**Background**

We are a toy brand that sells to large retail chains, and their buyers reopen our price every year. We need a remote control walking dinosaur toy: a Spinosaurus that strides on its hind legs, roars, lights its throat and blows water mist from its open jaws. Our hand controller already exists. It throws a 38 kHz infrared spot on the floor for the toy to follow, or commands it directly by 2.4 GHz radio.

**Goals**

- Walk at 0.1 m/s or more on hard indoor floors, turn to both sides, and back away.
- Find the controller's spot up to 250 mm ahead of the snout or behind the tail, and tell left from right.
- Make mist from at least 4 ml of water per filling. No heat may reach the child.
- Run for one hour of mixed play per charge, a third of it walking with all effects on.
- Wag the tail while walking. The tail comes off for packing.

**Constraints**

- 60,000 toys a year.
- At most 450 mm long, 260 mm wide, 220 mm high and 650 g.
- One 3.7 V lithium cell, taken out to be charged on our USB lead. The lead has a three-pin JST XH connector and reads a thermistor.
- A child may lean on the back with 50 N, pull the lower jaw down with 70 N and pull the tail with 30 N. Holding a leg while it walks must do no damage.
- Spilt filling water must not reach the electrics.
- EN 71-1 and EN IEC 62115, including battery access and magnets.
- Ex-works price at most 12 US dollars, without controller.

The maker is a contract toy factory with moulding, tampo and spray lines, a press shop, a tool room and final assembly. Its regular suppliers cover die casting, turned and headed parts, springs, rubber, circuit boards, textiles and packaging.

**Design reasoning**

## What the brief loads

I take the toy at 564 g, so it weighs 5.5 N. A child's 50 N on the sail acts 102 mm behind the front forks. With the wheels at 2 mm and a landing foot at 141 mm, one foot takes 50 × 100/139 = 36 N. With the whole weight added, one leg must stand 42 N.

The jaw is the hard case: 70 N at the chin, 63 mm ahead of its mounting.

## How it stands and steers

| Choice | Taken | Rejected, and why |
|---|---|---|
| Support | Two hind legs, and rigid forelimbs on wheels | Hind legs alone: the body must shift its weight at every step |
| Drive | One brushed motor per leg | One motor for both: it can't turn to both sides. Three servos per leg: six would take most of a 12 dollar price |
| Motor position | Side by side, along the body | Across, end to end: 2 × (25 + 9) = 68 mm, but the torso is at most about 60 mm wide inside |
| Mist | Perforated piezo disc on a wick | Heated fog: a hot part in a child's reach |
| Skin | Skull, neck, torso and sail in one shell per side | Separate sail and skull: more tools, seams and gluing |

Motors, cell and speaker lie ahead of the hips, to keep the centre of mass inside the triangle of one foot and two wheels.

To turn on the spot, the toy sets both soles down and runs one leg forward and the other back. In reverse, each front axle rolls along a slot in its fork and skews by 15 degrees, so the toy backs in a curve of roughly 600 mm radius. No steering motor is needed.

## A leg from one crank

The crank pin, at 8.5 mm, carries the thigh. A guide pin 26 mm above it slides in an upright slot of the body, so one rotation both lifts and swings the leg. A stiff leg would do, but I add a link from an eccentric on the crank to the shank's heel. Between the crank's front and rear positions the thigh turns 39 degrees and the shank 45. The ankle hangs free between stops 40 degrees apart, and a rubber sole grips the floor.

I plan 150 mm of travel per crank turn. At 50 rpm that gives 150 × 50/60 = 125 mm/s.

## Torque at the hip

- **Need:** at worst one leg lifts the whole toy: 5.5 N × 8.5 mm = 0.047 N m. With friction I estimate peaks of 0.057 and 0.028 rms.
- **Motor and train:** a crown wheel turns the drive through a right angle, and three spur stages follow: 3 × 3.2 × 3.2 × 3.8 = 117 to 1. At 0.7 mN m and 65% efficiency the crank gets 0.053 N m. The short peaks exceed that; the rms value doesn't.
- **Clutch:** a 2 N/mm spring, shortened by 4.1 mm, presses six ramped ribs into the last wheel with 8.2 N. At 7.1 mm radius, 55 degree flanks and friction of 0.2 it starts to slip at 0.13 N m, and takes 0.15 at the ribs' tops. A held leg then spares the teeth.
- **Shaft:** 42 N acts 12.4 mm outside the bearing. In 4 mm steel that is 83 MPa, before the guide pin's side force. The link's pull raises the load on crank pin and hock to about 60 N as the foot lands.

A Hall sensor per leg feels a magnet in the guide pin, and the controller keeps the legs half a turn apart. Each magnet is shut in under a screw.

The other leg joints and the wheels are passive. A cam on one clutch hub wags the tail through a slider with two springy loops: 1.8 N/mm × 2.1 mm gives 3.8 N if the tail is held straight.

## Holding the jaw and the tail

The jaw has a T trapped between the shells and, 12 mm higher, an ear on each side that hangs on a peg. The chin load becomes a couple of 70 × 63/12 = 368 N, or 184 N per ear. Beside its hole each ear has 7.5 mm² and sees 25 MPa; the 4.4 mm peg sees 29 MPa at its collar. ABS yields near 40 MPa.

The tail plugs onto a 4 mm thick blade. A sprung button overlaps the blade's notch by 1.8 mm: 30/(4 × 1.8) = 4.2 MPa.

## Water beside electrics

The tank holds about (20 × 21.7 + 157) mm² × 10.1 mm = 6 ml gross, and over 5 ml with the wick in it. Tank, lid and nozzle are welded. An O-ring seals the filler to the shells, a bulkhead stands behind the tank, and throat and chin have drains.

## Materials and processes

At 60,000 a year every plastic piece earns a mould. For the price, gears, gearbox covers, links and wheels are the same on both sides.

| Pieces | Material | Process | What it asks of the shape |
|---|---|---|---|
| Body shells, jaw, thighs, shanks, gearbox, tank, cell bay | ABS | Injection moulding | 2.8 mm main skins, draft, screw bosses along the pull |
| Forelimbs, feet, tail root, claws, teeth, throat | PVC | Injection moulding | Hollow pieces open at a parting; claws glued in |
| Gears, cranks, links, wheels, clutch, tail drive | Acetal | Injection moulding | Running clearances of 0.15 to 0.25 mm |
| Tail tip | TPE | Injection moulding | Tapered core, drawn from the spigot |
| Soles | Rubber | Die-cut sheet | Flat, 1.5 mm |
| Output shafts, axles | Steel C10C | Cold heading, cut wire | Round steps |
| Filler plug | Silicone | Pressing | Plug, tether and anchor in one |
| Springs | Spring and stainless steel | Coiling | Room for the fitted length |

**Bought:** 130 motors, 2 mm idler shafts, mist disc with grommet, wick, 28 mm speaker, cell, switch, lamps, infrared receivers, magnets, connectors, O-ring, brass insert, retaining washer, foam pad and screws.

## Supply, eyes and leads

Two motors at 0.3 A, the disc at 0.5 A, logic, lamps and some sound make about 1.3 A in play. With both motors held at their 1 A limit it reaches 2.9 A. A 500 mAh cell feeds the board through 3 A connectors and a 2 A resettable fuse.

Two infrared receivers look forward and two back. They sit in opaque hoods whose jambs give each pair a left and a right field. A spot 250 mm ahead of the snout lies 38 degrees off the front hood's axis, just inside its window.

Four forks in the right shell hold the leads while the body is open. No lead crosses a moving limb.

## Assembly and service

1. Build the gearbox, mist unit, jaw and board, and close the tail round its socket's blade.
2. Lay them in the right shell with speaker, switch, sensors, cell bay and the tail on its socket. Plug in the leads.
3. Close the left shell with five screws.
4. Press on both cranks together; the output shafts meet end to end and back each other.
5. Turn in the guide pins, then screw on legs, covers and forelimbs.
6. Fit the cell and its cover.

The cell comes out behind a cover with a captive screw in a brass insert. A keyhole at the hip lets the shell come off over a crank that points back.

## Check against the brief

| Target | Verdict |
|---|---|
| 0.1 m/s | To be tested; 0.125 m/s without slip |
| Turn and back away | To be tested; it backs only in a curve, to one side |
| Spot at 250 mm, left from right | To be tested; the line of sight is there, near the window's edge |
| 4 ml of water | Capacity met: over 5 ml; whether the wick empties it is to be tested |
| No heat to the child | To be tested; the mist is made without a heater |
| One hour of mixed play | Missed; 20 minutes at 1.3 A take 433 mAh and leave 67 for the rest, but logic, lamps and sound alone draw 1.3 − 0.6 − 0.5 = 0.2 A, or 133 mAh in 40 minutes. Before release the cell must hold at least 570 mAh, plus a reserve for wear and for any walking in those 40 minutes; that takes a larger bay and some grams |
| Tail wags and comes off | Met: about 14 degrees each way; button release |
| 450 × 260 × 220 mm | Met: about 408 × 230 × 190 mm |
| 650 g | To be weighed; taken as 564 g |
| Cell, USB lead and controller | Met for the 3.7 V cell, three-pin XH with thermistor and 38 kHz; the board's 2.4 GHz radio isn't drawn, and still needs its place and aerial there |
| 50 N on the back | To be tested; shaft at 83 MPa, but up to 42 N × 8.5 mm = 0.36 N m at the crank makes the clutch slip, so the body can sink; where it comes to rest, and what thigh, hock and shank then carry, must be worked out before release |
| 70 N on the jaw | To be tested; 29 MPa in the pegs without the notch at their collars; that notch and the wall behind the T aren't worked out, and must be before moulds are cut |
| 30 N on the tail | To be tested; the latch is lightly loaded, but a pull at the raised tip bends the blade's root: 30 N × 66 mm / 54 mm³ = 37 MPa, to which the notch effect of its corners has still to be added |
| Leg held | To be tested; slip depends on friction, and the motor must give about 2 mN m within its 1 A limit |
| Spilt water | To be tested; the bulkhead is open at the top for leads, and before release a slit rubber plug must close that gap round them, at the cost of one more piece |
| EN 71-1, EN IEC 62115 | To be tested |
| 12 dollars | Not costed, and open until pieces, bought parts and assembly are priced; brushed motors, passive joints, shared pieces and one-piece shells serve it |

Two more weak spots stay open. The hips bob by an estimated 9 mm, which the walking test must judge. A long stall of both legs may trip the fuse: the controller switches off a leg whose magnet stays away, and that delay must be set shorter than the fuse's trip time at 2.9 A. The model still has the 500 mAh cell's bay and lacks the slit rubber plug in the bulkhead.

design.py (build123d, millimetres) builds the pieces and their assembly, and ends with product, the parts list, where each made piece names the folder of its shop programs. Its other words: bodies: what moves as one, the first standing still; joins: how the copies of a body hold; joints: a tree, each at 0 in the pose drawn; stops: copies that meet at the end of a range; loops: pins that close a linkage; couples: gears, screws, belts and cables; rolls: how it runs on the floor; springs: their two ends; cables: drawn only; order: each copy with the way it comes from, and how far; show: about six seconds of the product at work; along: threaded on before the wire is fixed; yearly: how many are made in a year; spec: the ratings, loads, sizes and flows of such a product; drives: what moves each axis; balances: it walks, flies, swims or balances. Part 1 of 3:

FILE: design.py
"""Remote-control walking Spinosaurus with mist.

z is up, +x is the animal's left, +y runs toward the tail, and y = 0 lies at the front forks.
Each hind leg has its own motor and crank; the forelimbs are rigid and roll on wheels, which skew to steer.
The hand controller (a light gun with cells of its own) and the USB lead that charges the cell are separate units, and are left out.
Pieces that are moulded sideways are drawn lying on their side: their X is the animal's y, their Y its z, their Z its x.
"""
from bisect import bisect
from functools import cache
from itertools import accumulate
from math import acos, atan2, copysign, cos, degrees, dist, exp, hypot, pi, radians, sin, sqrt, tan

from build123d import *

# ================================================================ Sizes
WALL = 2.8  # of the skins
RIB = 1.5
PLAY = 0.1  # round a piece that is trapped or glued
DRAFT, SEAT_DRAFT = 0.7, 0.6  # of posts and ribs, and of faces that locate or run
SKIN_DRAFT = 2.5  # of the skins at their rims
SCALE = 0.3  # height of a scale over a third of its length; the finest grain is left to the mould's etching
# Tapping screws of 2.3 mm and their bosses
SCREW, PILOT, CLEAR, WELL, SPIGOT, FLANGE = 2.3, 1.8, 2.5, 5, 3.9, 7.5
NEST, SEAT = 1.2, 3  # length of a boss's spigot; the head's distance from the parting
PRESS, LEAD_IN = 0.06, 0.3  # a knurled pin's grip in its hole, to which the knurl's ridges add; the chamfer at a bore's mouth
FLARE = 0.6  # the chamfer at the mouth of a pocket that closes blind over a unit
PIN, PIN_LENGTH, WHEEL_PIN_LENGTH = 2, 18, 20  # axles of ankles and heel rollers, and of wheels

# ---------------------------------------------------------------- Skull, neck and torso
# A skin's row: place along it, its two edges across, its crest across, its height, its fullness toward each edge (2: an ellipse).
BODY = [(-95, 111, 132, 123, 9, 2.4, 2.8), (-85, 109, 133, 121, 11, 2.4, 2.6), (-73, 109, 135, 121, 10, 2.4, 2.4),
        (-62, 108, 137, 122, 12, 2.4, 2.2), (-50, 104, 143, 122, 15, 2.4, 2.4), (-38, 98, 146, 121, 18, 2.4, 3),
        (-27, 94, 146, 119, 19, 2.4, 3), (-18, 92, 146, 117, 20, 2.4, 2.7), (-5, 92, 147, 114, 20, 2.2, 2.3),
        (5, 88, 143, 110, 20, 2.2, 2.1), (13, 81, 132, 104, 21, 2.2, 2), (21, 75, 122, 97, 22, 2.2, 2),
        (33, 67, 117, 91, 26, 2.3, 2), (48, 61, 123, 89, 29, 2.4, 2), (65, 58, 129, 90, 32, 2.5, 2),
        (85, 59, 135, 94, 33, 2.5, 2.1), (105, 60, 139, 100, 33, 2.3, 2.4), (122, 63, 141, 106, 32, 2.2, 3),
        (142, 68, 141, 108, 27, 2.6, 3.8), (157, 75, 141, 110, 24, 2.7, 3.8), (170, 84, 140, 115, 22, 2.5, 3.2),
        (184, 95, 139, 119, 20, 2.5, 2.6), (199, 103, 139, 121, 18, 2.4, 2.4)]
RUMP = 197  # y of the opening for the tail
# Brows, cheeks and muscles: y, z, reach along y and z, height.
SWELLS = [(-51, 139, 6, 3, 1.5), (-60, 134, 9, 2, 1), (-36, 144, 9, 2.5, 2), (-56, 130, 9, 3, -1), (-27, 129, 8, 6, 1.2),
          (-6, 120, 5, 20, 1), (24, 106, 9, 12, -1), (40, 84, 8, 14, 1.2), (119, 126, 10, 8, 2), (140, 137, 16, 3, 2.5)]
LIP = [(-101, 123), (-93, 122), (-87, 120), (-80, 118), (-73, 122), (-66, 124), (-57, 125), (-48, 123), (-41, 121), (-31, 123), (-18, 123)]
THROAT = LIP[-1][0]  # y of the seam between jaw and throat
HORN, HORN_TIP = (-45, 140, 6), (-46, 148, 9)
EYE, EYE_D, EYE_SEAT = (-41, 137), 9.5, 15
# The sail is a fan about a centre in the torso: its rows are angles from upright, its edges and crest are radii.
SAIL_CENTRE = (102, 95)
SAIL = [(-76, 34, 62, 52, 5, 2, 1.7), (-62, 30, 66, 46, 7, 2, 1.6), (-48, 26, 70, 40, 8, 2, 1.4), (-34, 24, 75, 36, 8, 2, 1.4),
        (-18, 24, 79, 35, 8, 2, 1.4), (-2, 24, 80, 35, 8, 2, 1.4), (14, 24, 78, 36, 8, 2, 1.4), (30, 26, 76, 38, 8, 2, 1.4),
        (44, 32, 74, 46, 7, 2, 1.5), (60, 44, 73, 56, 5, 2, 1.7)]
SAIL_ROOM = [(-66, 34, 56, 46, 3.6, 2.3, 1.6), (-48, 29, 60, 41, 5, 2.3, 1.4), (-18, 27, 66, 36, 5.2, 2.3, 1.3), (14, 27, 66, 37, 5.2, 2.3, 1.3),
             (36, 31, 64, 42, 4.6, 2.3, 1.4), (52, 42, 64, 52, 3.2, 2.3, 1.6)]
SAIL_SPINE = 8  # degrees from one spine to the next
SCUTE = 7.5  # from one scute to the next, along back and tail
HIP_FLOOR, HIP_WALL = 21, 2.2  # x of the floor of the recess for the thigh
HIP_RECESS = [(205, 138), (175, 138), (156, 137), (140, 135), (127, 129), (118, 119), (114, 106), (112, 92), (107, 76), (102, 52)]
SHOULDER_FLOOR = 26
SHOULDER = [(51, 68), (60, 64), (70, 68), (78, 78), (81, 90), (74, 99), (61, 100), (52, 96), (48, 87), (48, 76)]
NOSTRIL = (-76, 128.5)
# By the side of their heads, with the pilot's depth
BODY_SCREWS = {"left": [(NOSTRIL, 5.7), ((73, 136), 5.8), ((135, 72), 9), ((166, 130), 17)], "right": [((41, 68), 11)]}
SOUND_SLOTS = (46.4, 49.2, 52)
BODY_PEGS = [(4, 135), (120, 146)]
BULKHEAD_Y, BULKHEAD_TOP, DRAIN = (-6.5, -5), 131, 2  # it keeps water from the electrics; throat and chin have a drain each
# Forks in the right shell hold the leads until it is closed: place, turn (90: the leads run upright), x of the slot's mouth and floor
WIRE_FORKS = {"neck": ((33, 104), 0, 1, 7), "back": ((64, 116), 0, 1, 10), "flank": ((102, 100), 90, 20, 27), "rump": ((160, 102), 90, 9, 14)}
WIRE_SLOT = 2.6

# ---------------------------------------------------------------- Mouth
JAW = [(-83, -7, 7, 0, 7, 2.3, 2.3), (-74, -8, 8, 0, 10, 2.3, 2.3), (-65, -8, 8, 0, 12, 2.3, 2.3), (-54, -10, 10, 0, 15, 2.3, 2.3),
       (-44, -14, 14, 0, 17, 2.3, 2.3), (-32, -18, 18, 0, 20, 2.4, 2.4), (-18, -20, 20, 0, 25, 2.4, 2.4), (-15, -20, 20, 0, 26, 2.4, 2.4)]
GUM = [(-110, 78), (-82, 80), (-72, 84), (-62, 91), (-53, 98), (-45, 103), (-36, 107), (-27, 112), (-18, 117), (10, 128)]  # the jaw's rim
GUM_PLATE, GUM_END = 1.3, -42.5
PALATE_RIBS = (-66, -57, -49)  # they cross the snout, and the upper gum plates are glued to them too
UPPER_TEETH = [(-92, 4), (-89, 5), (-86, 3), (-83, 5), (-79, 6), (-75, 4), (-71, 3), (-67, 3), (-63, 5), (-59, 5), (-54, 5), (-49, 4), (-45, 3)]  # y, length
LOWER_TEETH = [(-80, 5), (-77, 5), (-73, 4), (-70, 3), (-66, 4), (-63, 4), (-60, 4), (-57, 5), (-54, 4), (-51, 5), (-48, 4), (-45, 3)]
TONGUE = [(-74, -3, 3, 0, 4), (-64, -3, 3, 0, 4), (-54, -4, 4, 0, 3.5), (-43, -7, 7, 0, 3)]
JAW_TAB_Z, JAW_TAB_Y, JAW_TAB_HALF, JAW_NECK = (97, 101), (-13, -7.5), 10, 13  # the T that the shells trap
JAW_EAR_X, JAW_EAR_Z, JAW_PEG, JAW_PEG_D = (13.6, 15.8), (107, 115), (-12, 111), 4.4
CHIN_Y = -75  # the jaw's lowest point

# ---------------------------------------------------------------- Forelimbs
ARM_PLANE = Plane((0, 0, 0), x_dir=(1, -1, 0), z_dir=(0, 0, 1))  # the left arm runs along this diagonal
ARM_SEAM = [(-80, 102), (-32, 89), (-22, 83), (-10, 73), (-3, 64), (5, 54), (12, 49), (20, 45), (31, 41), (45, 36), (54, 33), (62, 31),
            (70, 29), (75, 27), (81, 23), (88, 19), (130, 10)]
# Place, edges, crest, height of the upper shell, depth of the under shell.
ARM = [(-41, 54, 74, 64, 7, 10), (-31, 51, 77, 64, 10, 13), (-22, 53, 79, 66, 14, 15), (-10, 61, 85, 73, 16, 17), (-3, 69, 90, 79, 17, 17),
       (5, 75, 97, 86, 14, 14), (12, 74, 100, 87, 10, 11), (20, 73, 98, 85, 11, 10), (31, 70, 93, 81, 11, 9), (45, 66, 86, 76, 9, 7),
       (54, 61, 82, 72, 8, 6), (63, 55, 79, 67, 8, 5), (77, 55, 76, 66, 7, 4)]
FINGERS = [[(52, 57, 69, 63, 6), (60, 49, 61, 55, 10), (69, 42, 53, 47, 10), (77, 39, 49, 44, 9)],
           [(55, 63, 73, 68, 7), (67, 57, 68, 62, 11), (77, 53, 64, 58, 11), (85, 51, 62, 56, 9)],
           [(54, 70, 80, 75, 6), (68, 69, 80, 74, 10), (79, 67, 78, 72, 10), (87, 66, 77, 71, 9)]]
WHEEL_X, WHEEL_Y, WHEEL_D, WHEEL_WIDE, WHEEL_HUB = 93, 2, 18, 6, 9.9
WHEEL_PIN_HUB = 11.5  # from the axle's inner end, which stands out of the fork, to the wheel's middle
FORK_HALF, FORK_LONG, FORK_GAP, FORK_ROOF = 8, 12, 10.5, 20
# Each axle pivots in its fork's right cheek and rolls along a slot in the left one: to the rear end, square, when the toy goes ahead, and to the
# front end when it backs. Both wheels then skew the same way, and it turns on a radius of 600 mm, 13 degrees a second.
SKEW, WHEEL_PIVOT = 15, 7.6  # the pivot's distance from the wheel's middle
TENON_Y, TENON_Z, TENON_WIDE, TENON_END = 65, (81.5, 88.5), 5.6, 35  # the shoulder's peg, and x of its screw
KEY_Y, KEY_Z = (52, 55.5), (82, 86.5)  # a lug of the arm in the shoulder's floor takes its twist
ELBOW_SCREW, PALM_SCREW = (16, 86), (47, 75)  # along and across the arm

# ---------------------------------------------------------------- Hind legs
# A crank carries the thigh, whose pin runs in an upright slot; an eccentric on the crank works the hock through a link
# The foot lands 141 mm behind the forks, where it and the wheels enclose the centre of mass, and leaves on its toes 76 mm further back.
HIP, THROW = (142, 94), 8.5
ECCENTRIC, ECCENTRIC_ANGLE, ECCENTRIC_D = 3.5, -140, 13.6
GUIDE, GUIDE_D, GUIDE_Y = (4, 26), 5.2, 147  # from the crank pin; y of its slot
# The guide pin has a head behind the body's wall and a collar before it, so that it takes the leg's tilt off the crank's shaft
GUIDE_HEAD, GUIDE_FLATS, GUIDE_KEY = 9.4, 4.8, (3.8, 5.6)
GUIDE_X = (16.8, HIP_FLOOR - HIP_WALL - 0.2, HIP_FLOOR + 0.2, 23.6, 24.7)  # head, neck, collar, key, end
GUIDE_SEAT, MAGNET, MAGNET_X = 26.8, (1.5, 2), 17.8  # x of its screw's head; the magnet is shut in under that screw
HOCK, HEEL, SHANK, LINK = (32, -37), (12, 12), 30.2, 48.5
JOURNAL, HOCK_POST, RUNNING = 5.6, 7.4, 0.25  # crank pin and hock post; their clearance
CRANK_HUB, CRANK_WEB = 7.4, (4.5, ECCENTRIC_D / 2 + 1.3)  # the web's radii about the shaft and about the eccentric
CRANK_X = (16.6, 21.3, 23.5, 26.3, 31.2)  # hub, web, eccentric, journal, end
LINK_X, HEEL_STUD, HOCK_R, HOCK_SWING = (23.8, 26), 4.8, 5.6, (-6, 20)
PLATE_X, THIGH_X, LEG_X = 26.5, 29, 35  # the thigh's inner face and seam; the middle of shank and foot
HOCK_END = LEG_X + 0.2  # where the hock's post meets the cover
CRANK_ANGLES = {"left": 84, "right": 213}
THIGH_SCREW, THIGH_PEG, COVER_SEAT = (14, 8), (11, -23), 37.5
SHANK_SCREW, SHANK_SEAT, SHANK_PEG = (0, -15), 2.6, (0, -23.8)
# About the crank pin: the thigh's rows run upward, the calf's rearward.
THIGH = [(-35, 1, 26, 12, 11, 3, 2.4), (-25, -4, 30, 12, 13, 3, 2.4), (-15, -9, 36, 12, 15, 3, 2.3), (-3, -12, 42, 13, 17, 2.8, 2.3),
         (9, -13, 44, 14, 18, 2.7, 2.3), (21, -12, 42, 14, 17, 2.6, 2.3), (32, -10, 38, 13, 15, 2.6, 2.3)]
CALF = [(9, -41, -17, -29, 9, 2.6, 2.4), (21, -44, -16, -30, 12, 2.8, 2.4), (33, -45, -17, -31, 14, 2.8, 2.6),
        (46, -41, -17, -28, 13, 2.6, 2.6), (60, -34, -18, -26, 11, 2.4, 2.4)]
THIGH_ENDS, CALF_ENDS = (8, 18), (8, 11)
SHANK_D, SHANK_RIBS, SHANK_TOP, SHANK_PITCH = 13, 9, -6.4, 1.8
TONGUE_HALF, TONGUE_R = 3.6, 4.2  # the shank's end in the foot
ANKLE_HEIGHT, SOLE = 14, 1.5
ANKLE_UP, ANKLE_DOWN = -3, 37  # the foot's angle to the shank at its stops; the first lifts the heel at the end of the step
# Rows run forward from the ankle.
INSTEP = [(-18, -9, 9, 0, 10, 2.8, 2.8), (-9, -10, 10, 0, 12, 3, 3), (0, -10, 10, 0, 18, 3.2, 3.2), (8, -11, 11, 0, 16, 3, 3), (19, -9, 9, 0, 11, 2.5, 2.5)]
TOES = [(-4, -4, 32), (24, 0, 35), (50, 4, 32)]  # turn outward, offset of its root, length
ROLLER_Y, ROLLER_D = 8.5, 9  # behind the ankle; it only touches when the foot tips back
# Claws: forward and up from the root's axis at the digit's tip, lean of the section, half depth, half width.
HAND_CLAW = [(0, 0, 0, 3, 3), (2.2, -0.9, 35, 2.8, 2.9), (3.8, -3.4, 65, 2.3, 2.6), (4.3, -6.5, 88, 1.6, 1.9), (4.1, -9, 97, 0.6, 0.8)]
FOOT_CLAW = [(0, 0, 0, 2.3, 2.3), (2.5, -0.3, 14, 2, 2.1), (4.7, -1.2, 28, 1.3, 1.4), (6.2, -2.2, 38, 0.6, 0.7)]
CLAW_SEAT = 4  # length of the root

# ---------------------------------------------------------------- Tail
TAIL_SPINE = [(-2, 190, 121, 0), (0, 192, 121, 0), (20, 212, 124, 10), (49, 240, 130, 14), (78, 268, 138, 19), (101, 290, 146, 30),
              (116, 301, 157, 60), (132, 306, 172, 73), (150, 311, 189, 75)]  # length along it, y, z, its rise
TAIL = [(-2, -11, 11, 0, 8, 2.2, 2.1), (5, -13, 13, 0, 10, 2.2, 2.1), (16, -16, 16, 0, 13, 2.2, 2), (49, -14, 14, 0, 10, 2.2, 1.9),
        (78, -12, 12, 0, 7, 2.2, 1.9), (101, -10, 10, 0, 4.5, 2.2, 2), (116, -6, 6, 0, 3.8, 2, 2), (132, -4, 4, 0, 3, 2, 2), (150, -2, 2, 0, 1.8, 2, 2)]
TAIL_SEAM = 49
TAIL_SPIGOT, SPIGOT_PEG, SPIGOT_HALF, TIP_CORE_RISE = 10, 3.5, (10.8, 6.8), 3  # the soft tip's spigot and the hollow in it
TAIL_SCREWS = [((200, 114), 5.8), ((222, 126), 8)]
# The socket swings on an upright shaft; its blade carries the tail, and a sprung button latches it
TAIL_AXIS, TAIL_SHAFT, TAIL_BEARINGS, TAIL_FORK = 186, 4.4, (114, 130), (110.5, 113.5)
BLADE_HALF, BLADE_Z, BLADE_END, BLADE_STOP = 2, (118, 127), 216, 194.5
BUTTON_Y, BUTTON_FOOT, BUTTON_THICK, BUTTON_TRAVEL, LATCH = 207.3, 102.6, 2.6, 2.4, 1.8
SPRING_Z, SPRING_D, SPRING_WIRE, SPRING_FREE = (129.5, 135.5), 4, 0.3, 9.5

# ---------------------------------------------------------------- Gearbox, one train for each leg
MODULE, SHIFT, BACKLASH = 0.5, 0.3, 0.1
PINION, CROWN, SPUR, WHEEL = 10, 30, 32, 38  # teeth
RATIO = CROWN * SPUR * SPUR * WHEEL / PINION ** 4
THIRD_Y = -MODULE * (WHEEL + PINION) / 2  # the shafts, from the hip
SECOND_Y = THIRD_Y - MODULE * (SPUR + PINION) / 2
CROWN_Y = SECOND_Y - MODULE * (SPUR + PINION) / 2
MOTOR_X, MOTOR_Y = 8.4, CROWN_Y - 14
MOTOR_D, MOTOR_FLATS, MOTOR_LONG, MOTOR_BOSS, MOTOR_CAP, MOTOR_TERMINAL, MOTOR_SHAFT = 20.1, 15.1, 25, 6.1, 10, 6.6, 9  # size 130
CASE_X, CASE_R = (0.8, 16.9, 18.4), 12.3  # the cover's rim, floor and back
CASE_EARS, CASE_EAR_Z, CASE_EAR_D, CASE_PEG = (-42, -14), 15.2, 6.8, -54
CASE_SPIGOT, CASE_NEST, CASE_SEAT = 4.4, 1.5, 4.3  # the plate's spigots, which hold the first cover while the second train is loaded; x of the screws' heads
BOARD_RESTS = (-56, -4)  # two tabs of the plate bear the board when its plugs are pressed in
CASE_NOSE, CASE_BOSS, CASE_BEARING = 22, 10.8, (13, 16.4, 20.8)  # the slider's guide; x of the output's bearing and of its boss's end
PLATE_BOSS, PLATE_BOSS_X = 6, 2.2
GEAR_X, LONG_PINION, MOTOR_PINION = (0.9, 15.5), 7.6, 4  # the ends of the gears' sleeves; the pinions' lengths
CROWN_X, SECOND_X, THIRD_X, WHEEL_X_SPAN = (3.8, 5.1, 6.25), (13, 15.4), (10.2, 12.6), (2.6, 5.7, 6.6)  # the wheels' faces
CROWN_TOOTH = [(7.2, 0.4, 0.96), (8.4, 0.2, 1.68)]  # radius, width at tip and root
IDLER, IDLER_LENGTH, SLEEVE = 2, 35, 3.6
OUTPUT, OUTPUT_FLANGE, OUTPUT_END = 3, 6, 4  # the output shaft: under the clutch, at its flange, and under bearing and crank
OUTPUT_X = (0.1, 12, 12.8, 22.4)  # where these begin and end
GEAR_BORE = IDLER + 0.15
CAM_D, CAM_THROW, SLIDER_X, SLIDER_PEG = 9, 2.1, (7.65, 9.65), 3.4  # the tail's drive
SAVER_THICK, SAVER_WIDE, SAVER_PITCH, SAVER_Z = 2, 4, 5.5, (7.5, 29)  # the slider's loops give 1.8 N/mm when the tail is held
CLUTCH_RIBS, CLUTCH_R, CLUTCH_HIGH, CLUTCH_FLANK = 6, (6.3, 7.9), 0.5, 55
HUB_SLEEVE, HUB_X, COLLAR_X = 5, (4.8, 7.5), (1, 1.8)  # the sleeve's end and the disc's back; the collar's flange
CLUTCH_SPRING_D, CLUTCH_WIRE, CLUTCH_FREE = 10, 0.7, 8

# ---------------------------------------------------------------- Mist unit
MIST_Z, TANK_Y, TANK_R, TANK_TOP, TANK_LONG = 114, -24, 11.3, 23, 12  # the disc's axis; the tank's mouth
FILLER_Y, FILLER_D, FILLER_BORE, FILLER_TOP, VENT = -17.5, 8, 5, 145.2, 0.6
SEAL_CORD, SEAL_Z, SEAL_SQUEEZE = 2.5, 142.5, 0.2  # the O-ring between filler and shells, and the share by which they squeeze it
STRAP_WIDE, STRAP_END, ANCHOR_WIDE, ANCHOR_Z = 2.4, (8, 9.5), 8, (-2.8, -1.6)  # the plug's tether, from the filler's top
TANK_LUG = (14, 16)  # above the disc's axis
DISC_D, DISC_THICK, GROMMET_D, GROMMET_THICK, WICK_D = 16, 0.7, 19.6, 3.5, 5
TANK_WALL, NOZZLE_D, LAMP_X, LAMP_LEG, WICK_BEND = 1.3, 9, 7.4, 1.25, 4.5
WELD_STEP, WELD_RIDGE = 1, 0.4  # a step locates each ultrasonic weld; its energy director is drawn as it is before it melts
LINER_Y, LINER_HIGH, LINER_WALL = -41, 22, 1.2
LINER = [(0, 11.6), (9, 12.7), (26, 13.3)]  # depth, half width

# ---------------------------------------------------------------- Electrics
BOARD_Y, BOARD_Z, BOARD_WIDE, BOARD_LONG, BOARD_THICK = 105, 114, 36, 58, 1.6
BOARD_TONGUE = (31, 17)  # its width and length: it carries the legs' Hall sensors beside the guide pins
# JST sockets: pitch, depth, height, height of the floor, height with the plug. PH bears 2 A, XH 3 A; the last hangs on a lead.
PH, XH, XH_LINE = (2, 4.5, 6, 1.5, 8), (2.5, 5.75, 7, 2.3, 9.8), (2.5, 5.75, 12, 7.3, 14.8)
# Series, pins, x, y from the board's middle. All stand on its left half, in the open while the toy lies in its right shell.
SOCKETS = {"lamps": (PH, 3, 5.5, -24), "front sensors": (PH, 4, 6.5, -17), "speaker": (PH, 2, 4.5, -10), "disc": (PH, 2, 13, -10),
           "right motor": (PH, 2, 4.5, 4), "left motor": (PH, 2, 13, 4), "rear sensors": (PH, 4, 6, 26.5), "switch": (PH, 2, 3.3, 33.5), "cell": (XH, 2, 11.2, 33.5)}
BAY_Y, BAY_Z, BAY_HALF, BAY_SCREW = (56, 116), (62.8, 72.8), 15.5, 111
BAY_LUGS, BAY_LUG_Z = (64, 98), (67, 68.6)
CELL, CELL_Y, CELL_PLAY = (25, 37, 6), 57.9, 0.5  # 602535
BAY_WALL, CELL_PAD = 1.3, (15, 20, 4)  # the foam is squeezed by a third, and leaves the cell room to swell
CELL_PLUG_Y, LEAD_HOLE = 102, (-10.5, 66)  # the cell's plug lies behind it, and comes out with it on 40 mm of slack lead
COVER_THICK, COVER_TAB = 1.6, (8, 2.3)
COVER_SCREW, INSERT, RETAINER = (2.5, 6), (3.5, 4), (5, 0.5)  # a washer keeps the screw in the cover, and it runs in brass
SWITCH_Y, SWITCH_Z, SWITCH_LEVER = 123.5, 70.3, 6  # the switch's back; the lever stands 3.5 out of the belly
SPEAKER_Y, SPEAKER_Z, SPEAKER_D = 43, 77, 28
HOODS = {"front": ((13, 81), -39), "rear": ((156, 74.5), 42)}  # the window's middle; its lean from straight down
HOOD_NOSE, HOOD_BODY, HOOD_DEPTH, HOOD_WALL = (8, 9), (16, 10), (0.8, 3.5, 8.4), 1.1
RECEIVER, RECEIVER_LENS, RECEIVER_LEADS = (5.6, 7, 3.2), (1.7, 1), 1.2
RECEIVER_X, RECEIVER_FACE = HOOD_NOSE[0] / 2 - HOOD_WALL, 5.5


# ================================================================ Helpers
LEFT = Plane((0, 0, 0), x_dir=(0, 1, 0), z_dir=(1, 0, 0)).location
RIGHT = Plane((0, 0, 0), x_dir=(0, 1, 0), z_dir=(-1, 0, 0)).location


def turned(point, angle):
    c, s = cos(radians(angle)), sin(radians(angle))
    return point[0] * c - point[1] * s, point[0] * s + point[1] * c


def plus(a, b):
    return a[0] + b[0], a[1] + b[1]


def heading(a, b):
    return degrees(atan2(b[1] - a[1], b[0] - a[0]))


ECCENTRIC_AT = plus((THROW, 0), turned((ECCENTRIC, 0), ECCENTRIC_ANGLE))  # on the crank


def about(middle, size):
    return middle - size / 2, middle + size / 2


def wider(span, more):
    return span[0] - more, span[1] + more


def post(at, d, z0, z1, draft=DRAFT):
    """A round post or hole along Z, d across at z0, that widens toward z1 by the draft."""
    plane, high = Plane((*at, z0), x_dir=(1, 0, 0), z_dir=(0, 0, z1 - z0)), abs(z1 - z0)
    return Solid.make_cone(d / 2, d / 2 + high * tan(radians(draft)), high, plane) if draft else Solid.make_cylinder(d / 2, high, plane)


def lead_in(at, d, z, way, size=LEAD_IN):
    """The chamfer at the mouth of a bore that runs from z that way."""
    return post(at, d, z + way * size, z, 45)


def slab(xs, ys, z0, z1, draft=DRAFT):
    """A rib, block or pocket along Z that spans xs and ys at z0, and widens toward z1 by the draft."""
    corners = lambda xs, ys, z: Wire.make_polygon([(xs[0], ys[0], z), (xs[1], ys[0], z), (xs[1], ys[1], z), (xs[0], ys[1], z)])
    grow = abs(z1 - z0) * tan(radians(draft))
    return Solid.make_loft([corners(xs, ys, z0), corners(wider(xs, grow), wider(ys, grow), z1)], ruled=True)


def flare(xs, ys, mouth):
    """The chamfer at the mouth of a pocket that opens toward -Z."""
    return slab(xs, ys, mouth + FLARE, mouth - 0.1, 45)


def flared(xs, ys, floor, mouth, draft=DRAFT):
    return [slab(xs, ys, floor, mouth - 1, draft), flare(xs, ys, mouth)]


def lobe(circles):
    """The outline that a band takes round two circles (centre, radius)."""
    (a, r), (b, q) = circles
    way, spread = heading(a, b), degrees(acos((r - q) / dist(a, b)))
    on = lambda centre, radius, angle: plus(centre, turned((radius, 0), way + angle))
    with BuildSketch() as band:
        with BuildLine():
            ThreePointArc(on(a, r, spread), on(a, r, 180), on(a, r, -spread))
            Line(on(a, r, -spread), on(b, q, -spread))
            ThreePointArc(on(b, q, -spread), on(b, q, 0), on(b, q, spread))
            Line(on(b, q, spread), on(a, r, spread))
        make_face()
    return band.face() if band.face().normal_at().Z > 0 else -band.face()


def lever(circles, z0, z1, draft=DRAFT):
    """A flat lever round two circles, which widens toward z1 by the draft."""
    grow = abs(z1 - z0) * tan(radians(draft))
    return Solid.make_loft([Pos(0, 0, z0) * lobe(circles).outer_wire(), Pos(0, 0, z1) * lobe([(at, r + grow) for at, r in circles]).outer_wire()], ruled=True)


def recess(points, z0, z1, draft, more=0, corners=()):
    """A pocket along Z with a curved, anticlockwise outline, wider by more; corners close an open one with straight sides."""
    def outline(z, grow):
        ring = [*points, *corners]
        ways = [radians(heading(ring[k - 1], ring[(k + 1) % len(ring)])) for k in range(len(ring))]
        ring = [(x + grow * sin(w), y - grow * cos(w), z) for (x, y), w in zip(ring, ways)]
        if not corners:
            return Wire([Edge.make_spline(ring, periodic=True)])
        rest = [*ring[len(points) - 1:], ring[0]]
        return Wire([Edge.make_spline(ring[:len(points)]), *(Edge.make_line(a, b) for a, b in zip(rest, rest[1:]))])
    return Solid.make_loft([outline(z0, more), outline(z1, more + abs(z1 - z0) * tan(radians(draft)))], ruled=True)


def spike(plane, root, tip, length):
    """A tooth or horn with a rounded tip."""
    with BuildPart() as cone:
        add(Solid.make_cone(root / 2, tip / 2, length, plane))
        fillet(cone.edges().filter_by(GeomType.CIRCLE).sort_by(SortBy.RADIUS)[0], tip * 0.4)
    return cone.part.solid()


def mirrored(part, plane=Plane.XZ):
    with BuildPart() as twin:
        add(part)
        mirror(about=plane, mode=Mode.REPLACE)
    return twin.part


def head_holes(at, z=0, way=1, nest=NEST, seat=SEAT):
    """The nest for the other boss's spigot and the screw's clearance hole."""
    return [post(at, SPIGOT + 0.15, z - way * (nest - NEST) * 2, z + way * (nest + 0.2), 0), post(at, CLEAR, z, z + way * seat, 0)]


def head_tube(at, z=0, way=1):
    return post(at, WELL + 2.6, z, z + way * 40)


def head_well(at, z=0, way=1, seat=SEAT):
    return post(at, WELL, z + way * seat, z + way * 45)


def tip_boss(at, z=0):
    return post(at, 2 * SCREW + 0.6, z, z + 40)


def pilot(at, mouth, end):
    return post(at, PILOT, mouth, end, -SEAT_DRAFT)


def spigot(at, z=0, nest=NEST):
    return post(at, SPIGOT, z + (nest - NEST) * 2, z - nest, 0) - pilot(at, z - nest, z + 1)


# ---------------------------------------------------------------- Sculpting
def curve(rows):
    """A function that runs smoothly through the rows, by their first column, and never overshoots them."""
    places = [r[0] for r in rows]
    rates = [[(v - u) / (b[0] - a[0]) for u, v in zip(a, b)] for a, b in zip(rows, rows[1:])]
    slopes = [rates[0], *([2 * p * q / (p + q) if p * q > 0 else 0 for p, q in zip(a, b)] for a, b in zip(rates, rates[1:])), rates[-1]]

    def at(s):
        s = min(max(s, places[0]), places[-1])
        k = min(bisect(places, s), len(rows) - 1) - 1
        h = places[k + 1] - places[k]
        t = (s - places[k]) / h
        row = [(1 + 2 * t) * (1 - t) ** 2 * a + t * (1 - t) ** 2 * h * p + t * t * (3 - 2 * t) * b + t * t * (t - 1) * h * q
               for a, b, p, q in zip(rows[k], rows[k + 1], slopes[k], slopes[k + 1])]
        return row[1] if len(row) == 2 else row[1:]
    return at


def spaced(points, count, gap=dist):
    """So many points at even steps along a fine polyline."""
    run, out = [0, *accumulate(gap(a, b) for a, b in zip(points, points[1:]))], []
    for k in range(count):
        s = run[-1] * k / (count - 1)
        i = min(bisect(run, s), len(run) - 1) - 1
        t = (s - run[i]) / (run[i + 1] - run[i])
        out.append([u + t * (v - u) for u, v in zip(points[i], points[i + 1])])
    return out


def level(s):
    return 0


def fine_rows(rows, ends=(0, 0), wall=0, rise=level, span=None):
    """The rows at fine steps within span, domed over the depths in ends (0 leaves an end square), and drawn in by the wall."""
    first, last, shape, step = rows[0][0], rows[-1][0], curve(rows), 0.1
    count, fine = round((last - first) / step), []
    for k in range(count + 1):
        s, f = first + k * step, 1
        lo, hi, crest, high, *full = shape(s)
        for depth, far in zip(ends, (s - first, last - s)):
            f *= sqrt(1 - (1 - max(far, 0) / depth) ** 2) if depth and far < depth else 1
        fine.append((s, crest + (lo - crest) * f, crest + (hi - crest) * f, crest, high * f, *(full or (2.3, 2.3))))
    if wall:
        reach = int(wall / step * 0.999)
        ball = [(j, sqrt(wall ** 2 - (j * step) ** 2)) for j in range(-reach, reach + 1)]
        tops, inner = [r[4] + rise(r[0]) for r in fine], []
        for k, r in enumerate(fine):
            near = [(min(max(k + j, 0), count), d) for j, d in ball]
            inner.append((r[0], max(fine[i][1] + d for i, d in near), min(fine[i][2] - d for i, d in near), r[3],
                          min(tops[i] - d for i, d in near) - rise(r[0]), *r[5:]))
        fine = inner
    lo, hi = wider(span or (first, last), step / 2)
    return [r for r in fine if min(r[3] - r[1], r[2] - r[3], r[4]) > 0.7 and lo < r[0] < hi]


def arch(row, lean, foot, count):
    """Points (across, up) of one section. Its sides lean in by the draft, and run on beyond the parting by foot."""
    _, lo, hi, crest, high, *full = row
    sides = []
    for edge, n, slope in zip((lo, hi), full, lean):
        half = abs(edge - crest)
        slope = min(slope, 0.3 * half / high)
        turns = [k * pi / 120 for k in range(61)]
        bow = [((half - slope * high * sin(t) ** (2 / n)) * abs(cos(t)) ** (2 / n), high * sin(t) ** (2 / n)) for t in turns]
        sides.append([(crest + copysign(w, edge - crest), h) for w, h in [(half + slope * foot, -foot)] * (foot > 0) + bow])
    return spaced(sides[0] + sides[1][-2::-1], count)


def skin(rows, ends=(0, 0), wall=0, place=Vector, count=19, swell=None, scales=0, rise=level, foot=0, span=None):
    """A smooth solid through rows, on one side of its parting; with wall, the room inside it.

    place(along, across, up) gives a point in the piece. swell(along, across) and the scales raise the skin along the mould's
    pull only, so they make no undercut. rise(along) is the height of a parting that isn't flat; a room passes that by foot."""
    fine = fine_rows(rows, ends, wall, rise, span)
    girths = [(r[2] - r[1]) * 0.75 + r[4] * 1.4 for r in fine]
    fine = [(*r, max(g, 0.6 * max(girths)) / count) for r, g in zip(fine, girths)]  # the last column: the step between points
    crest = lambda r: place(r[0], (r[3] + r[2]) / 2, r[4] + rise(r[0]))
    gap = lambda a, b: hypot((crest(b) - crest(a)).length, max(abs(b[k] - a[k]) for k in (1, 2)) * 0.6) / a[-1]
    sixes = max(round(sum(gap(a, b) for a, b in zip(fine, fine[1:])) / 6), 2)
    stations, wires = spaced(fine, 6 * sixes + 2, gap), []  # with this count the loft stays cubic
    for i, (*row, _) in enumerate(stations):
        before, after = stations[max(i - 1, 0)], stations[min(i + 1, len(stations) - 1)]
        ahead = place(after[0], row[2], 0) - place(before[0], row[2], 0)
        step = ahead.length / 2
        lean = [tan(radians(SKIN_DRAFT)) * min(hypot(1, (after[k] - before[k]) / 2 / step), 4) for k in (1, 2)]
        bare, points = arch(row, lean, foot, count), []
        size = scales * SCALE * min(step, dist(bare[0], bare[1])) * (5 < i < len(stations) - 6)
        end_draft = ahead.normalized() * tan(radians(1)) * ((i == 0) - (i == len(stations) - 1))
        for j, (a, h) in enumerate(bare):
            brick = ((i + 2 * (j // 3)) % 3 > 0 and j % 3 > 0) - 0.5
            h += (size * brick + (swell(row[0], a) if swell else 0)) * min(max(h - 0.8, 0) / 3, 1)
            points.append(place(row[0], a, h + rise(row[0])) + end_draft * h)
        wires.append(Wire([Edge.make_spline(points, parameters=list(range(count))), Edge.make_line(points[-1], points[0])]))
    solid = Solid.make_loft(wires)
    if rise is not level:
        return solid
    rim, *others = solid.faces().sort_by(lambda f: f.normal_at().Z)
    return Solid(Shell([Face(rim.outer_wire()), *others]))


def footprint(rows, ends, inset, place=Vector):
    """The flat outline of a skin, drawn in by inset."""
    fine = fine_rows(rows, ends, inset)
    low, high = (Edge.make_spline(spaced([tuple(place(r[0], r[k], 0)) for r in fine], 16)) for k in (1, 2))
    face = Face(Wire([low, high, *(Edge.make_line(low @ end, high @ end) for end in (0, 1))]))
    return face if face.normal_at().Z > 0 else -face


def breadth(y, z):
    """Half the width of the bare skull."""
    _, lo, hi, crest, high, *full = min(fine_rows(BODY[:7], (9, 0)), key=lambda r: abs(r[0] - y))
    n, t = full[z > crest], min(abs(z - crest) / (hi - crest if z > crest else crest - lo), 1)
    return high * (1 - t ** n) ** (1 / n)


# ================================================================ Body shells
def muscles(y, z):
    return sum(h * exp(-((y - at_y) / ry) ** 2 - ((z - at_z) / rz) ** 2) for at_y, at_z, ry, rz, h in SWELLS)


def hide(y, z, back=curve([(r[0], r[2]) for r in BODY]), lip=curve(LIP)):
    """The muscles, folds that sweep round the neck, two rows of scutes beside the spine, the nape's plates, the lip's roll and the snout's ridge."""
    folds = 0.55 * sin(hypot(y - 38, z - 128) * 0.85) * exp(-((y - 12) / 20) ** 2 - ((z - 98) / 22) ** 4)
    scutes = sum(exp(-((back(y) - z - down) / 2) ** 2) for down in (4, 10)) * exp(-((y - 55) / 75) ** 6) * (1 + 0.6 * cos(2 * pi * y / SCUTE))
    plates = 0.6 * sin(y * 1.1) * exp(-((y + 12) / 18) ** 4 - ((back(y) - z - 5) / 5) ** 2)
    snout = 0.7 * exp(-((z - lip(y) - 2.5) / 1.8) ** 2 - ((y + 58) / 34) ** 6) + 0.7 * exp(-((back(y) - z - 3.5) / 1.6) ** 2 - ((y + 70) / 16) ** 4)
    return muscles(y, z) + folds + 0.9 * scutes + plates + snout


def fan(angle, radius, x):
    return Vector(*plus(SAIL_CENTRE, turned((0, radius), -angle)), x)


def hip_recess(more):
    return recess(HIP_RECESS, HIP_FLOOR - more, 45, 6, more, corners=[(205, 52)])


def hood_place(name):
    """Z runs from the sensors' window into the body, X across the animal."""
    (y, z), lean = HOODS[name]
    return Pos(0, y, z) * Rot(lean, 0, 0)


@cache
def body_outer():
    """The left half of skull, neck, torso and sail as one solid."""
    spine = lambda angle: cos(2 * pi * angle / SAIL_SPINE)
    smooth = curve(SAIL)
    scalloped = [(a, smooth(a)[0], smooth(a)[1] + 0.7 * spine(a), *smooth(a)[2:]) for a in range(SAIL[0][0], SAIL[-1][0] + 1)]
    horn = Vector(HORN_TIP) - Vector(HORN)
    with BuildPart() as outer:
        add(skin(BODY, (9, 0), count=67, swell=hide, scales=1, span=(-99, RUMP)))
        add(skin(scalloped, (8, 8), place=fan, count=34, swell=lambda angle, radius: 0.5 * spine(angle) + 0.2 * sin(radius * 1.1), scales=0.7))
        add(spike(Plane(HORN, z_dir=horn), 9.6, 2.8, horn.length))
        with BuildSketch(Plane((*EYE, 0), x_dir=(1, 0, 0), z_dir=(0, -1, 0))):  # eyelid
            with BuildLine():
                Polyline((6.3, EYE_SEAT + 1.2), (7.4, 8), (0, 8), (0, EYE_SEAT + 1.2), (EYE_D / 2, EYE_SEAT + 1.2))
                ThreePointArc((EYE_D / 2, EYE_SEAT + 1.2), (5.5, EYE_SEAT + 1.8), (6.3, EYE_SEAT + 1.2))
            make_face()
        revolve(axis=Axis((*EYE, 0), (0, 0, 1)))
        add([post(EYE, EYE_D + 2 * PLAY, EYE_SEAT, 25, 3), hip_recess(0), recess(SHOULDER, SHOULDER_FLOOR, 45, 4)], mode=Mode.SUBTRACT)
    return outer.part


def body_screws(left):
    return BODY_SCREWS["left" if left else "right"]


def body_windows(left):
    """What the cavity's steel forms: the mouth, the holes for eye and shoulder, the thigh's guide slot, the screw wells,
    and a keyhole at the hip, by which the shell comes off over a crank that points back."""
    (low, high), reach = guide_travel(), dist((0, 0), ECCENTRIC_AT)
    with BuildSketch(Plane.XY.offset(HIP_FLOOR - 3)) as slot, Locations((GUIDE_Y, (low + high) / 2)):
        SlotCenterToCenter(high - low + 0.6, GUIDE_D + RUNNING, rotation=90)
    return [recess(LIP, -1, 30, -1.2, corners=[(THROAT, 80), (LIP[0][0], 80)]), post(EYE, 3.2, EYE_SEAT - 4, EYE_SEAT + 1, 0),
            slab(about(TENON_Y, TENON_WIDE + 0.3), wider(TENON_Z, 0.15), SHOULDER_FLOOR - 3, SHOULDER_FLOOR + 1, 0),
            slab(wider(KEY_Y, 0.15), wider(KEY_Z, 0.15), SHOULDER_FLOOR - 3, SHOULDER_FLOOR + 1, 0),
            lever([(HIP, CASE_BOSS / 2 + 0.15), (plus(HIP, (reach, 0)), CRANK_WEB[1] + 0.3)], HIP_FLOOR - 7, HIP_FLOOR + 1), Solid.extrude(slot.sketch.face(), (0, 0, 4)),
            *(head_well(at) for at, _ in body_screws(left)), *([] if left else [post(NOSTRIL, WELL, 6.5, 15)])]


def body_notches():
    """What the core forms in the rim: openings for cell bay, switch and sensors, the filler's with its seal and tether, sound slots and the drain."""
    on_side = LEFT.inverse()
    groove, anchor = FILLER_D + 2 * SEAL_CORD * (1 - SEAL_SQUEEZE), wider([FILLER_Y + y for y in STRAP_END], PLAY)
    filler = [on_side * post((0, FILLER_Y), FILLER_D + 0.4, 139, 150, 0), on_side * post((0, FILLER_Y), groove, *about(SEAL_Z, SEAL_CORD + 0.4), 0),
              slab((FILLER_Y, anchor[1] - 0.2), (FILLER_TOP - 0.05, 150), STRAP_WIDE / 2 + PLAY, -1, 0), slab(anchor, (139, 150), STRAP_WIDE / 2 + PLAY, -1, 0),
              slab(anchor, (139, FILLER_TOP + ANCHOR_Z[1] + PLAY), ANCHOR_WIDE / 2 + 0.3, -1, 0)]
    hoods = [on_side * hood_place(name) * Rot(0, 90, 0) * slab((-HOOD_DEPTH[1], 2), about(0, HOOD_NOSE[1] + 0.3), HOOD_NOSE[0] / 2 + 0.15, -1)
             for name in HOODS]
    return [slab(wider(BAY_Y, 0.15), (52, BAY_Z[1] + 0.2), BAY_HALF + 0.15, -1), *filler, *hoods,
            slab((BAY_Y[0] - COVER_TAB[1] - 0.4, BAY_Y[0]), (BAY_Z[0] - COVER_THICK - PLAY, BAY_Z[0] + 1), COVER_TAB[0] / 2 + 0.2, -1, 0),
            slab(about(SWITCH_Y, 5), (58, SWITCH_Z - 4), 1.25, -1, 0), *(slab(about(y, 1.5), (56, 69), 11, -1) for y in SOUND_SLOTS),
            slab(about(THROAT, DRAIN + 1), (88, JAW_TAB_Z[0] - 1), DRAIN, -1, 0)]


def body_fittings():
    """Ribs and cradles that both shells have, each with the pocket for what it holds."""
    on_side, lugs, board = LEFT.inverse(), [MIST_Z + z for z in TANK_LUG], (BOARD_Z, BOARD_Z + BOARD_THICK)
    ends, case_peg, corner = about(BOARD_Y, BOARD_LONG), (HIP[0] + CASE_PEG, HIP[1]), BOARD_WIDE / 2 - 2
    hoods = [on_side * hood_place(name) * Rot(0, 90, 0) for name in HOODS]
    fittings = [slab((JAW_TAB_Y[0] - 2 * RIB, BULKHEAD_Y[1] - 0.5), (88, JAW_TAB_Z[1] + RIB), -1, 30), slab(BULKHEAD_Y, (88, BULKHEAD_TOP), -1, 30),
                *(slab(about(y, 1.2), (120, 150), -1, 30) for y in PALATE_RIBS),
                post(JAW_PEG, JAW_PEG_D, JAW_EAR_X[0] + 0.5, 30, 0), post(JAW_PEG, JAW_PEG_D, JAW_EAR_X[0] + 0.5, JAW_EAR_X[0], -45),
                post(JAW_PEG, JAW_PEG_D + 2.6, JAW_EAR_X[1] + 0.2, 30),
                slab((FILLER_Y - 7.5, FILLER_Y + STRAP_END[1] + RIB), (SEAL_Z - 2.5, 150), -1, 30),
                slab(wider((TANK_Y, TANK_Y + TANK_LONG), RIB + 0.2), wider(lugs, RIB + 0.2), TANK_R + 0.4, 30),
                slab(about(SPEAKER_Y, SPEAKER_D + 3), (SPEAKER_Z - RIB, SPEAKER_Z + 2.5), -1, 40, SEAT_DRAFT),
                *(slab(about(y, 3), (60, BAY_LUG_Z[1] + RIB + 0.2), BAY_HALF, 40) for y in BAY_LUGS),
                *(slab(about(SWITCH_Y + way * 4.7, 2.6), (60, SWITCH_Z + RIB), 0.8, 40, SEAT_DRAFT) for way in (-1, 1)),
                slab(about(SWITCH_Y, 8), (60, SWITCH_Z - 3), -1, 40),
                slab((ends[0] - 1.7, ends[0] + 1.4), wider(board, 1.7), 3, 40, SEAT_DRAFT), slab((ends[1] - 2.5, ends[1] + 1.7), wider(board, 1.7), corner, 40),
                post(case_peg, 7.4, CASE_X[2] + PLAY, 40),
                *(slab(about(TAIL_AXIS, 11), (z, z + 2.2), -1, 30) for z in TAIL_BEARINGS),
                *(hood * slab(about(-HOOD_DEPTH[2], 3.2), about(0, HOOD_BODY[1] + 2 * RIB + 0.4), 6, 30) for hood in hoods)]
    with BuildPart() as speaker:
        add([post((0, SPEAKER_Y), SPEAKER_D + 0.3, SPEAKER_Z - 0.05, SPEAKER_Z + 1.15, 0), post((0, SPEAKER_Y), 24.6, SPEAKER_Z - 3, SPEAKER_Z + 4, 0)])
    pockets = [*flared(wider(JAW_TAB_Y, PLAY), wider(JAW_TAB_Z, PLAY), JAW_TAB_HALF + PLAY, 0),
               *flared((THROAT - 1, JAW_TAB_Y[0]), wider(JAW_TAB_Z, PLAY), JAW_NECK / 2 + 0.2, 0),
               *flared(wider((TANK_Y, TANK_Y + TANK_LONG), PLAY), wider(lugs, PLAY), TANK_R + 3 + PLAY, TANK_R + 0.4),
               on_side * speaker.part.solid(), flare(about(SPEAKER_Y, SPEAKER_D), (SPEAKER_Z + 0.15, SPEAKER_Z + 0.95), 0),
               *(pocket for y in BAY_LUGS for pocket in flared(about(y, 6), wider(BAY_LUG_Z, PLAY), BAY_HALF + 2.2, BAY_HALF + 0.15)),
               *flared(about(SWITCH_Y, 8.8), (SWITCH_Z - 4.6, SWITCH_Z + PLAY), 2.3, 0.8),
               slab(wider(ends, PLAY), wider(board, PLAY), BOARD_WIDE / 2 + PLAY, 2, SEAT_DRAFT),
               flare((ends[0] - PLAY, BOARD_Y), wider(board, PLAY), 3), flare((BOARD_Y, ends[1] + PLAY), wider(board, PLAY), corner),
               post(case_peg, 4.2, CASE_X[2] - 1, 29.5, -SEAT_DRAFT), lead_in(case_peg, 4.2, CASE_X[2], 1, FLARE),
               *(on_side * post((0, TAIL_AXIS), TAIL_SHAFT + RUNNING, z - 0.5, z + 2.7, 0) for z in TAIL_BEARINGS),
               *(flare(about(TAIL_AXIS, TAIL_SHAFT), wider((z, z + 2.2), 0.3), 0) for z in TAIL_BEARINGS),
               *(hood * pocket for hood in hoods for pocket in
                 (slab(wider((-HOOD_DEPTH[2], -HOOD_DEPTH[1]), PLAY), about(0, HOOD_BODY[1] + 2 * PLAY), HOOD_BODY[0] / 2 + PLAY, -1),
                  flare((-HOOD_DEPTH[2] - PLAY, -HOOD_DEPTH[1] - 1), about(0, HOOD_BODY[1] + 2 * PLAY), 6)))]
    return fittings, pockets


def wire_forks():
    forks, slots = [], []
    for at, turn, mouth, floor in WIRE_FORKS.values():
        place = Pos(*at) * Rot(0, 0, turn)
        forks.append(place * slab(about(0, RIB), about(0, WIRE_SLOT + 2 * RIB), mouth, 40))
        slots += [place * slot for slot in flared(about(0, 2 * RIB), about(0, WIRE_SLOT), floor, mouth, SEAT_DRAFT)]
    return forks, slots


@cache
def body_room(left):
    """The room in a body shell, round its ribs and bosses: the shape of the mould's core."""
    fittings, pockets = body_fittings()
    forks, slots = ([], []) if left else wire_forks()
    heads, tips = body_screws(left), body_screws(not left)
    with BuildPart() as room:
        add(skin(BODY, (9, 0), WALL, count=31, swell=muscles))
        add(skin(SAIL_ROOM, (8, 8), place=fan, count=16))
        add([hip_recess(HIP_WALL), recess(SHOULDER, SHOULDER_FLOOR - WALL, 45, 4, WALL), post(EYE, EYE_D + 3, EYE_SEAT - 1.8, 25, 3)], mode=Mode.SUBTRACT)
        add([*fittings, *forks], mode=Mode.SUBTRACT)
        add([*(head_tube(at, -1) for at, _ in heads), *(tip_boss(at, -1) for at, _ in tips), *(post(at, 5.4 if left else 3.6, -1, 30) for at in BODY_PEGS)],
            mode=Mode.SUBTRACT)
        add([*pockets, *slots, *body_notches()])
        add([*(hole for at, _ in heads for hole in head_holes(at)), *(pilot(at, -NEST, deep) for at, deep in tips),
             *(post(at, 2.55, -1, 3.5, 0) for at in BODY_PEGS if left)])
    return room.part


def body_spigots(left):
    return [*(spigot(at) for at, _ in body_screws(not left)), *(post(at, 2.4, 0, -2.5, -2) for at in BODY_PEGS if not left)]


@cache
def body_shell(left):
    with BuildPart() as shell:
        add(body_outer())
        add(body_room(left), mode=Mode.SUBTRACT)
        add(body_windows(left), mode=Mode.SUBTRACT)
        add(body_spigots(left))
    return shell.part


def make_left_body():
    return body_shell(True)


def make_right_body():
    return mirrored(body_shell(False))


# ================================================================ Jaw, teeth and eyes
gum = curve(GUM)


def hanging(y, x, depth):
    return Vector(x, y, -depth)


def jaw_eye(way):
    return Solid.make_cylinder((JAW_PEG_D + 0.2) / 2, 40, Plane((way * (JAW_EAR_X[0] - 0.5), *JAW_PEG), z_dir=(way, 0, 0)))


@cache
def jaw_outer():
    end = THROAT - 0.25
    with BuildPart() as outer:
        add(skin(JAW, (7, 0), place=hanging, count=37, scales=1, rise=lambda y: -gum(y), span=(-99, end)))
        add([slab(about(0, wide), span, *JAW_TAB_Z[::-1], -DRAFT) for wide, span in ((JAW_NECK, (end - 1, JAW_TAB_Y[0] + 1)), (2 * JAW_TAB_HALF, JAW_TAB_Y))])
        for way in (-1, 1):
            add(slab(sorted(way * x for x in JAW_EAR_X), (end - 1, JAW_TAB_Y[1]), *JAW_EAR_Z[::-1], -SEAT_DRAFT))
            add(jaw_eye(way), mode=Mode.SUBTRACT)
    return outer.part


@cache
def jaw_room():
    with BuildPart() as room:
        add(skin(JAW, (7, 0), WALL, hanging, rise=lambda y: -gum(y), foot=1.5))
        add(slab((-30, 30), (THROAT - 3.2, 0), JAW_TAB_Z[1], 80), mode=Mode.SUBTRACT)  # the wall that carries the T, and its sides with the ears
        add([slab(sorted((way * (JAW_EAR_X[0] - PLAY), way * 30)), (THROAT - 3, 0), JAW_EAR_Z[1], JAW_TAB_Z[0], SEAT_DRAFT) for way in (-1, 1)], mode=Mode.SUBTRACT)
        add(post((0, CHIN_Y), DRAIN, gum(CHIN_Y) - 11, gum(CHIN_Y) - 4))
    return room.part


@cache
def make_jaw():
    with BuildPart() as jaw:
        add(jaw_outer())
        add(jaw_room(), mode=Mode.SUBTRACT)
    return jaw.part


def along_rim(rim, z0, z1):
    """A layer across the head from z0 to z1 above a rim."""
    with BuildPart() as layer:
        with BuildSketch(Plane.YZ):
            with BuildLine():
                low, high = (Spline([(y, z + up) for y, z in rim]) for up in (z0, z1))
                Line(low @ 0, high @ 0)
                Line(low @ 1, high @ 1)
            make_face()
        extrude(amount=60, both=True)
    return layer.part


def gum_line(first=-96, last=-30):
    return [(y, gum(y)) for y in range(first, last + 1, 2)]

def tooth_plate(rim, lift, way, half, front, teeth):
    """A gum plate that lies on a rim, with a row of teeth along each edge; half(y) is half the width of what it lies on."""
    height = curve([(p.X, p.Y) for p in Edge.make_spline(rim).positions([k / 80 for k in range(81)])])
    edge = [(half(y) - 0.7, y) for y in (front + 2, front + 5, *range(round(front) + 10, -45, 5), GUM_END)]
    with BuildPart() as plate:
        with BuildSketch(Plane.XY.offset(60)):
            with BuildLine():
                side = Spline([*((-x, y) for x, y in edge[::-1]), (0, front), *edge])
                Line(side @ 1, side @ 0)
            make_face()
        extrude(amount=80)
        add(along_rim(rim, lift, lift + way * GUM_PLATE), mode=Mode.INTERSECT)
        for y, long in teeth:
            slope = abs(height(y + 1) - height(y - 1)) / 2
            root = height(y) + lift - way * slope / 2
            add([spike(Plane((s * max(half(y - 1) - 2.3, 1.6), y, root), z_dir=(0, 0, way)), 2.7, 1, long + GUM_PLATE / 2 + 1.5 * slope) for s in (-1, 1)])
        add(along_rim(rim, lift, lift - way * 5), mode=Mode.SUBTRACT)
    return plate.part


@cache
def make_left_upper_teeth():
    """Each shell has its own row, so that the body opens by its screws."""
    lip = curve(LIP)
    with BuildPart() as row:
        add(tooth_plate(LIP, 0.04, -1, lambda y: breadth(y, lip(y)), BODY[0][0] + 0.9, UPPER_TEETH))
        split(bisect_by=Plane.YZ.offset(PLAY / 2))
    return row.part


def make_right_upper_teeth():
    return mirrored(make_left_upper_teeth(), Plane.YZ)


@cache
def make_lower_teeth():
    rows = fine_rows(JAW, (7, 0))
    return tooth_plate(gum_line(), 0.04, 1, lambda y: min(rows, key=lambda r: abs(r[0] - y))[2], JAW[0][0] + 0.8, LOWER_TEETH)


@cache
def make_tongue():
    with BuildPart() as tongue:
        add(skin(TONGUE, (5, 0), place=lambda y, x, z: Vector(x, y, z), rise=lambda y: gum(y) + GUM_PLATE + 0.08,
                 swell=lambda y, x: -0.6 * exp(-x * x)))
    return tongue.part


def make_eye():
    with BuildPart() as eye:
        with BuildSketch(Plane.XZ):
            with BuildLine():
                Polyline((0, 3), (0, -2.5), (1.2, -2.5), (1.5, -2.2), (1.5, 0), (EYE_D / 2, 0), (EYE_D / 2, 0.8))
                TangentArc((0, 3), (EYE_D / 2, 0.8), tangent=(1, 0))
            make_face()
        revolve(axis=Axis.Z)
    return eye.part


# ================================================================ Mist unit: Z runs forward from the tank's mouth, Y up
MIST = Plane((0, TANK_Y, MIST_Z), x_dir=(1, 0, 0), z_dir=(0, -1, 0)).location
LID_FACE = WELD_RIDGE + RIB
SEAT_END = LID_FACE + GROMMET_THICK
NOZZLE_BACK = SEAT_END + WELD_STEP  # its flange
NOZZLE_END = TANK_Y - LINER_Y


def tank_section(inset=0):
    with BuildSketch() as section:
        with BuildLine():
            r, top = TANK_R - inset, TANK_TOP - inset
            Polyline((-r, 0), (-r, top), (r, top), (r, 0))
            ThreePointArc((r, 0), (0, -r), (-r, 0))
        make_face()
        fillet(section.vertices().group_by(Axis.Y)[-1], 4 - inset)
    return section.sketch


def filler_neck(d, z0, z1):
    return Plane((0, 0, TANK_Y - FILLER_Y), x_dir=(1, 0, 0), z_dir=(0, 1, 0)).location * post((0, 0), d, z0, z1)


def director(section, wall, z):
    """The ridge of 90 degrees along the middle of a rim, which the weld melts; section(inset) is the rim's outline."""
    with BuildPart() as ridge:
        for way, mode in ((-1, Mode.ADD), (1, Mode.SUBTRACT)):
            loft([Pos(0, 0, z + up) * section(wall / 2 + way * (WELD_RIDGE + 0.05 - up)) for up in (0, WELD_RIDGE)], mode=mode)
    return ridge.part


def seat_section(inset=0):
    with BuildSketch() as section:
        Circle(GROMMET_D / 2 + TANK_WALL + 0.05 - inset)
    return section.sketch


def make_tank():
    lean, top = TANK_LONG * tan(radians(DRAFT)), FILLER_TOP - MIST_Z
    with BuildPart() as tank:
        loft([tank_section(), Pos(0, 0, -TANK_LONG) * tank_section(lean)])
        add(slab(about(0, 2 * TANK_R + 6), TANK_LUG, 0, -TANK_LONG, -DRAFT))
        add(filler_neck(FILLER_D, top, TANK_TOP - 1))
        loft([tank_section(TANK_WALL), Pos(0, 0, TANK_WALL - TANK_LONG) * tank_section(TANK_WALL + lean)], mode=Mode.SUBTRACT)
        add(filler_neck(FILLER_BORE, TANK_TOP - 2, top + 1), mode=Mode.SUBTRACT)
        add(director(tank_section, TANK_WALL, 0))
    return tank.part


def make_tank_lid():
    rim = NOZZLE_BACK - WELD_RIDGE
    with BuildPart() as lid:
        loft([Pos(0, 0, WELD_RIDGE) * tank_section(), Pos(0, 0, LID_FACE) * tank_section(0.03)])
        loft([Pos(0, 0, WELD_RIDGE) * tank_section(TANK_WALL + 0.03), Pos(0, 0, WELD_RIDGE - WELD_STEP) * tank_section(TANK_WALL + 0.08)])
        add([post((0, 0), 2 * TANK_R - 0.1, LID_FACE, rim, -DRAFT), post((0, 0), WICK_D + 2.4, 0, -2.5, -DRAFT), director(seat_section, TANK_WALL, rim)])
        add([post((0, 0), GROMMET_D, LID_FACE, rim), post((0, 0), WICK_D, LID_FACE, -3)], mode=Mode.SUBTRACT)
        add(slab(about(0, 3), (9, TANK_R + 1), LID_FACE + 0.8, NOZZLE_BACK, 2), mode=Mode.SUBTRACT)  # way for the disc's leads
    return lid.part


def make_nozzle():
    """Welded on the lid, it squeezes the disc's grommet and leads the mist to the mouth."""
    with BuildPart() as nozzle:
        with BuildSketch(Plane.XZ):
            r, top = NOZZLE_D / 2, NOZZLE_BACK + TANK_WALL
            Polygon((r - 1.1, SEAT_END), (GROMMET_D / 2 - 0.05, SEAT_END), (GROMMET_D / 2, NOZZLE_BACK), (TANK_R - 0.1, NOZZLE_BACK), (TANK_R - 0.1, top), (r + 0.6, top),
                    (r + 0.4, NOZZLE_END - LINER_WALL), (r, NOZZLE_END - LINER_WALL), (r, NOZZLE_END), (r - 1.3, NOZZLE_END), align=None)
        revolve(axis=Axis.Z)
    return nozzle.part


def liner_form(inset=0, more=0):
    """The liner's outside, or the room between its cheeks, which is higher by more."""
    with BuildPart() as form:
        for deep, half in LINER:
            with BuildSketch(Plane.XY.offset(NOZZLE_END - max(deep, inset))):
                Rectangle(2 * (half - inset), LINER_HIGH + more - 0.6 * (1 - deep / LINER[-1][0]))
        loft(ruled=True)
    return form.part


def make_liner():
    """The red throat and cheek membranes."""
    with BuildPart() as liner:
        add(liner_form())
        add(liner_form(LINER_WALL, 2), mode=Mode.SUBTRACT)
        add([post((0, 0), NOZZLE_D + PLAY, NOZZLE_END - 2, NOZZLE_END, 0),
             *(post((way * LAMP_X, 0), 3.1, NOZZLE_END - 2, NOZZLE_END, 0) for way in (-1, 1))], mode=Mode.SUBTRACT)
    return liner.part
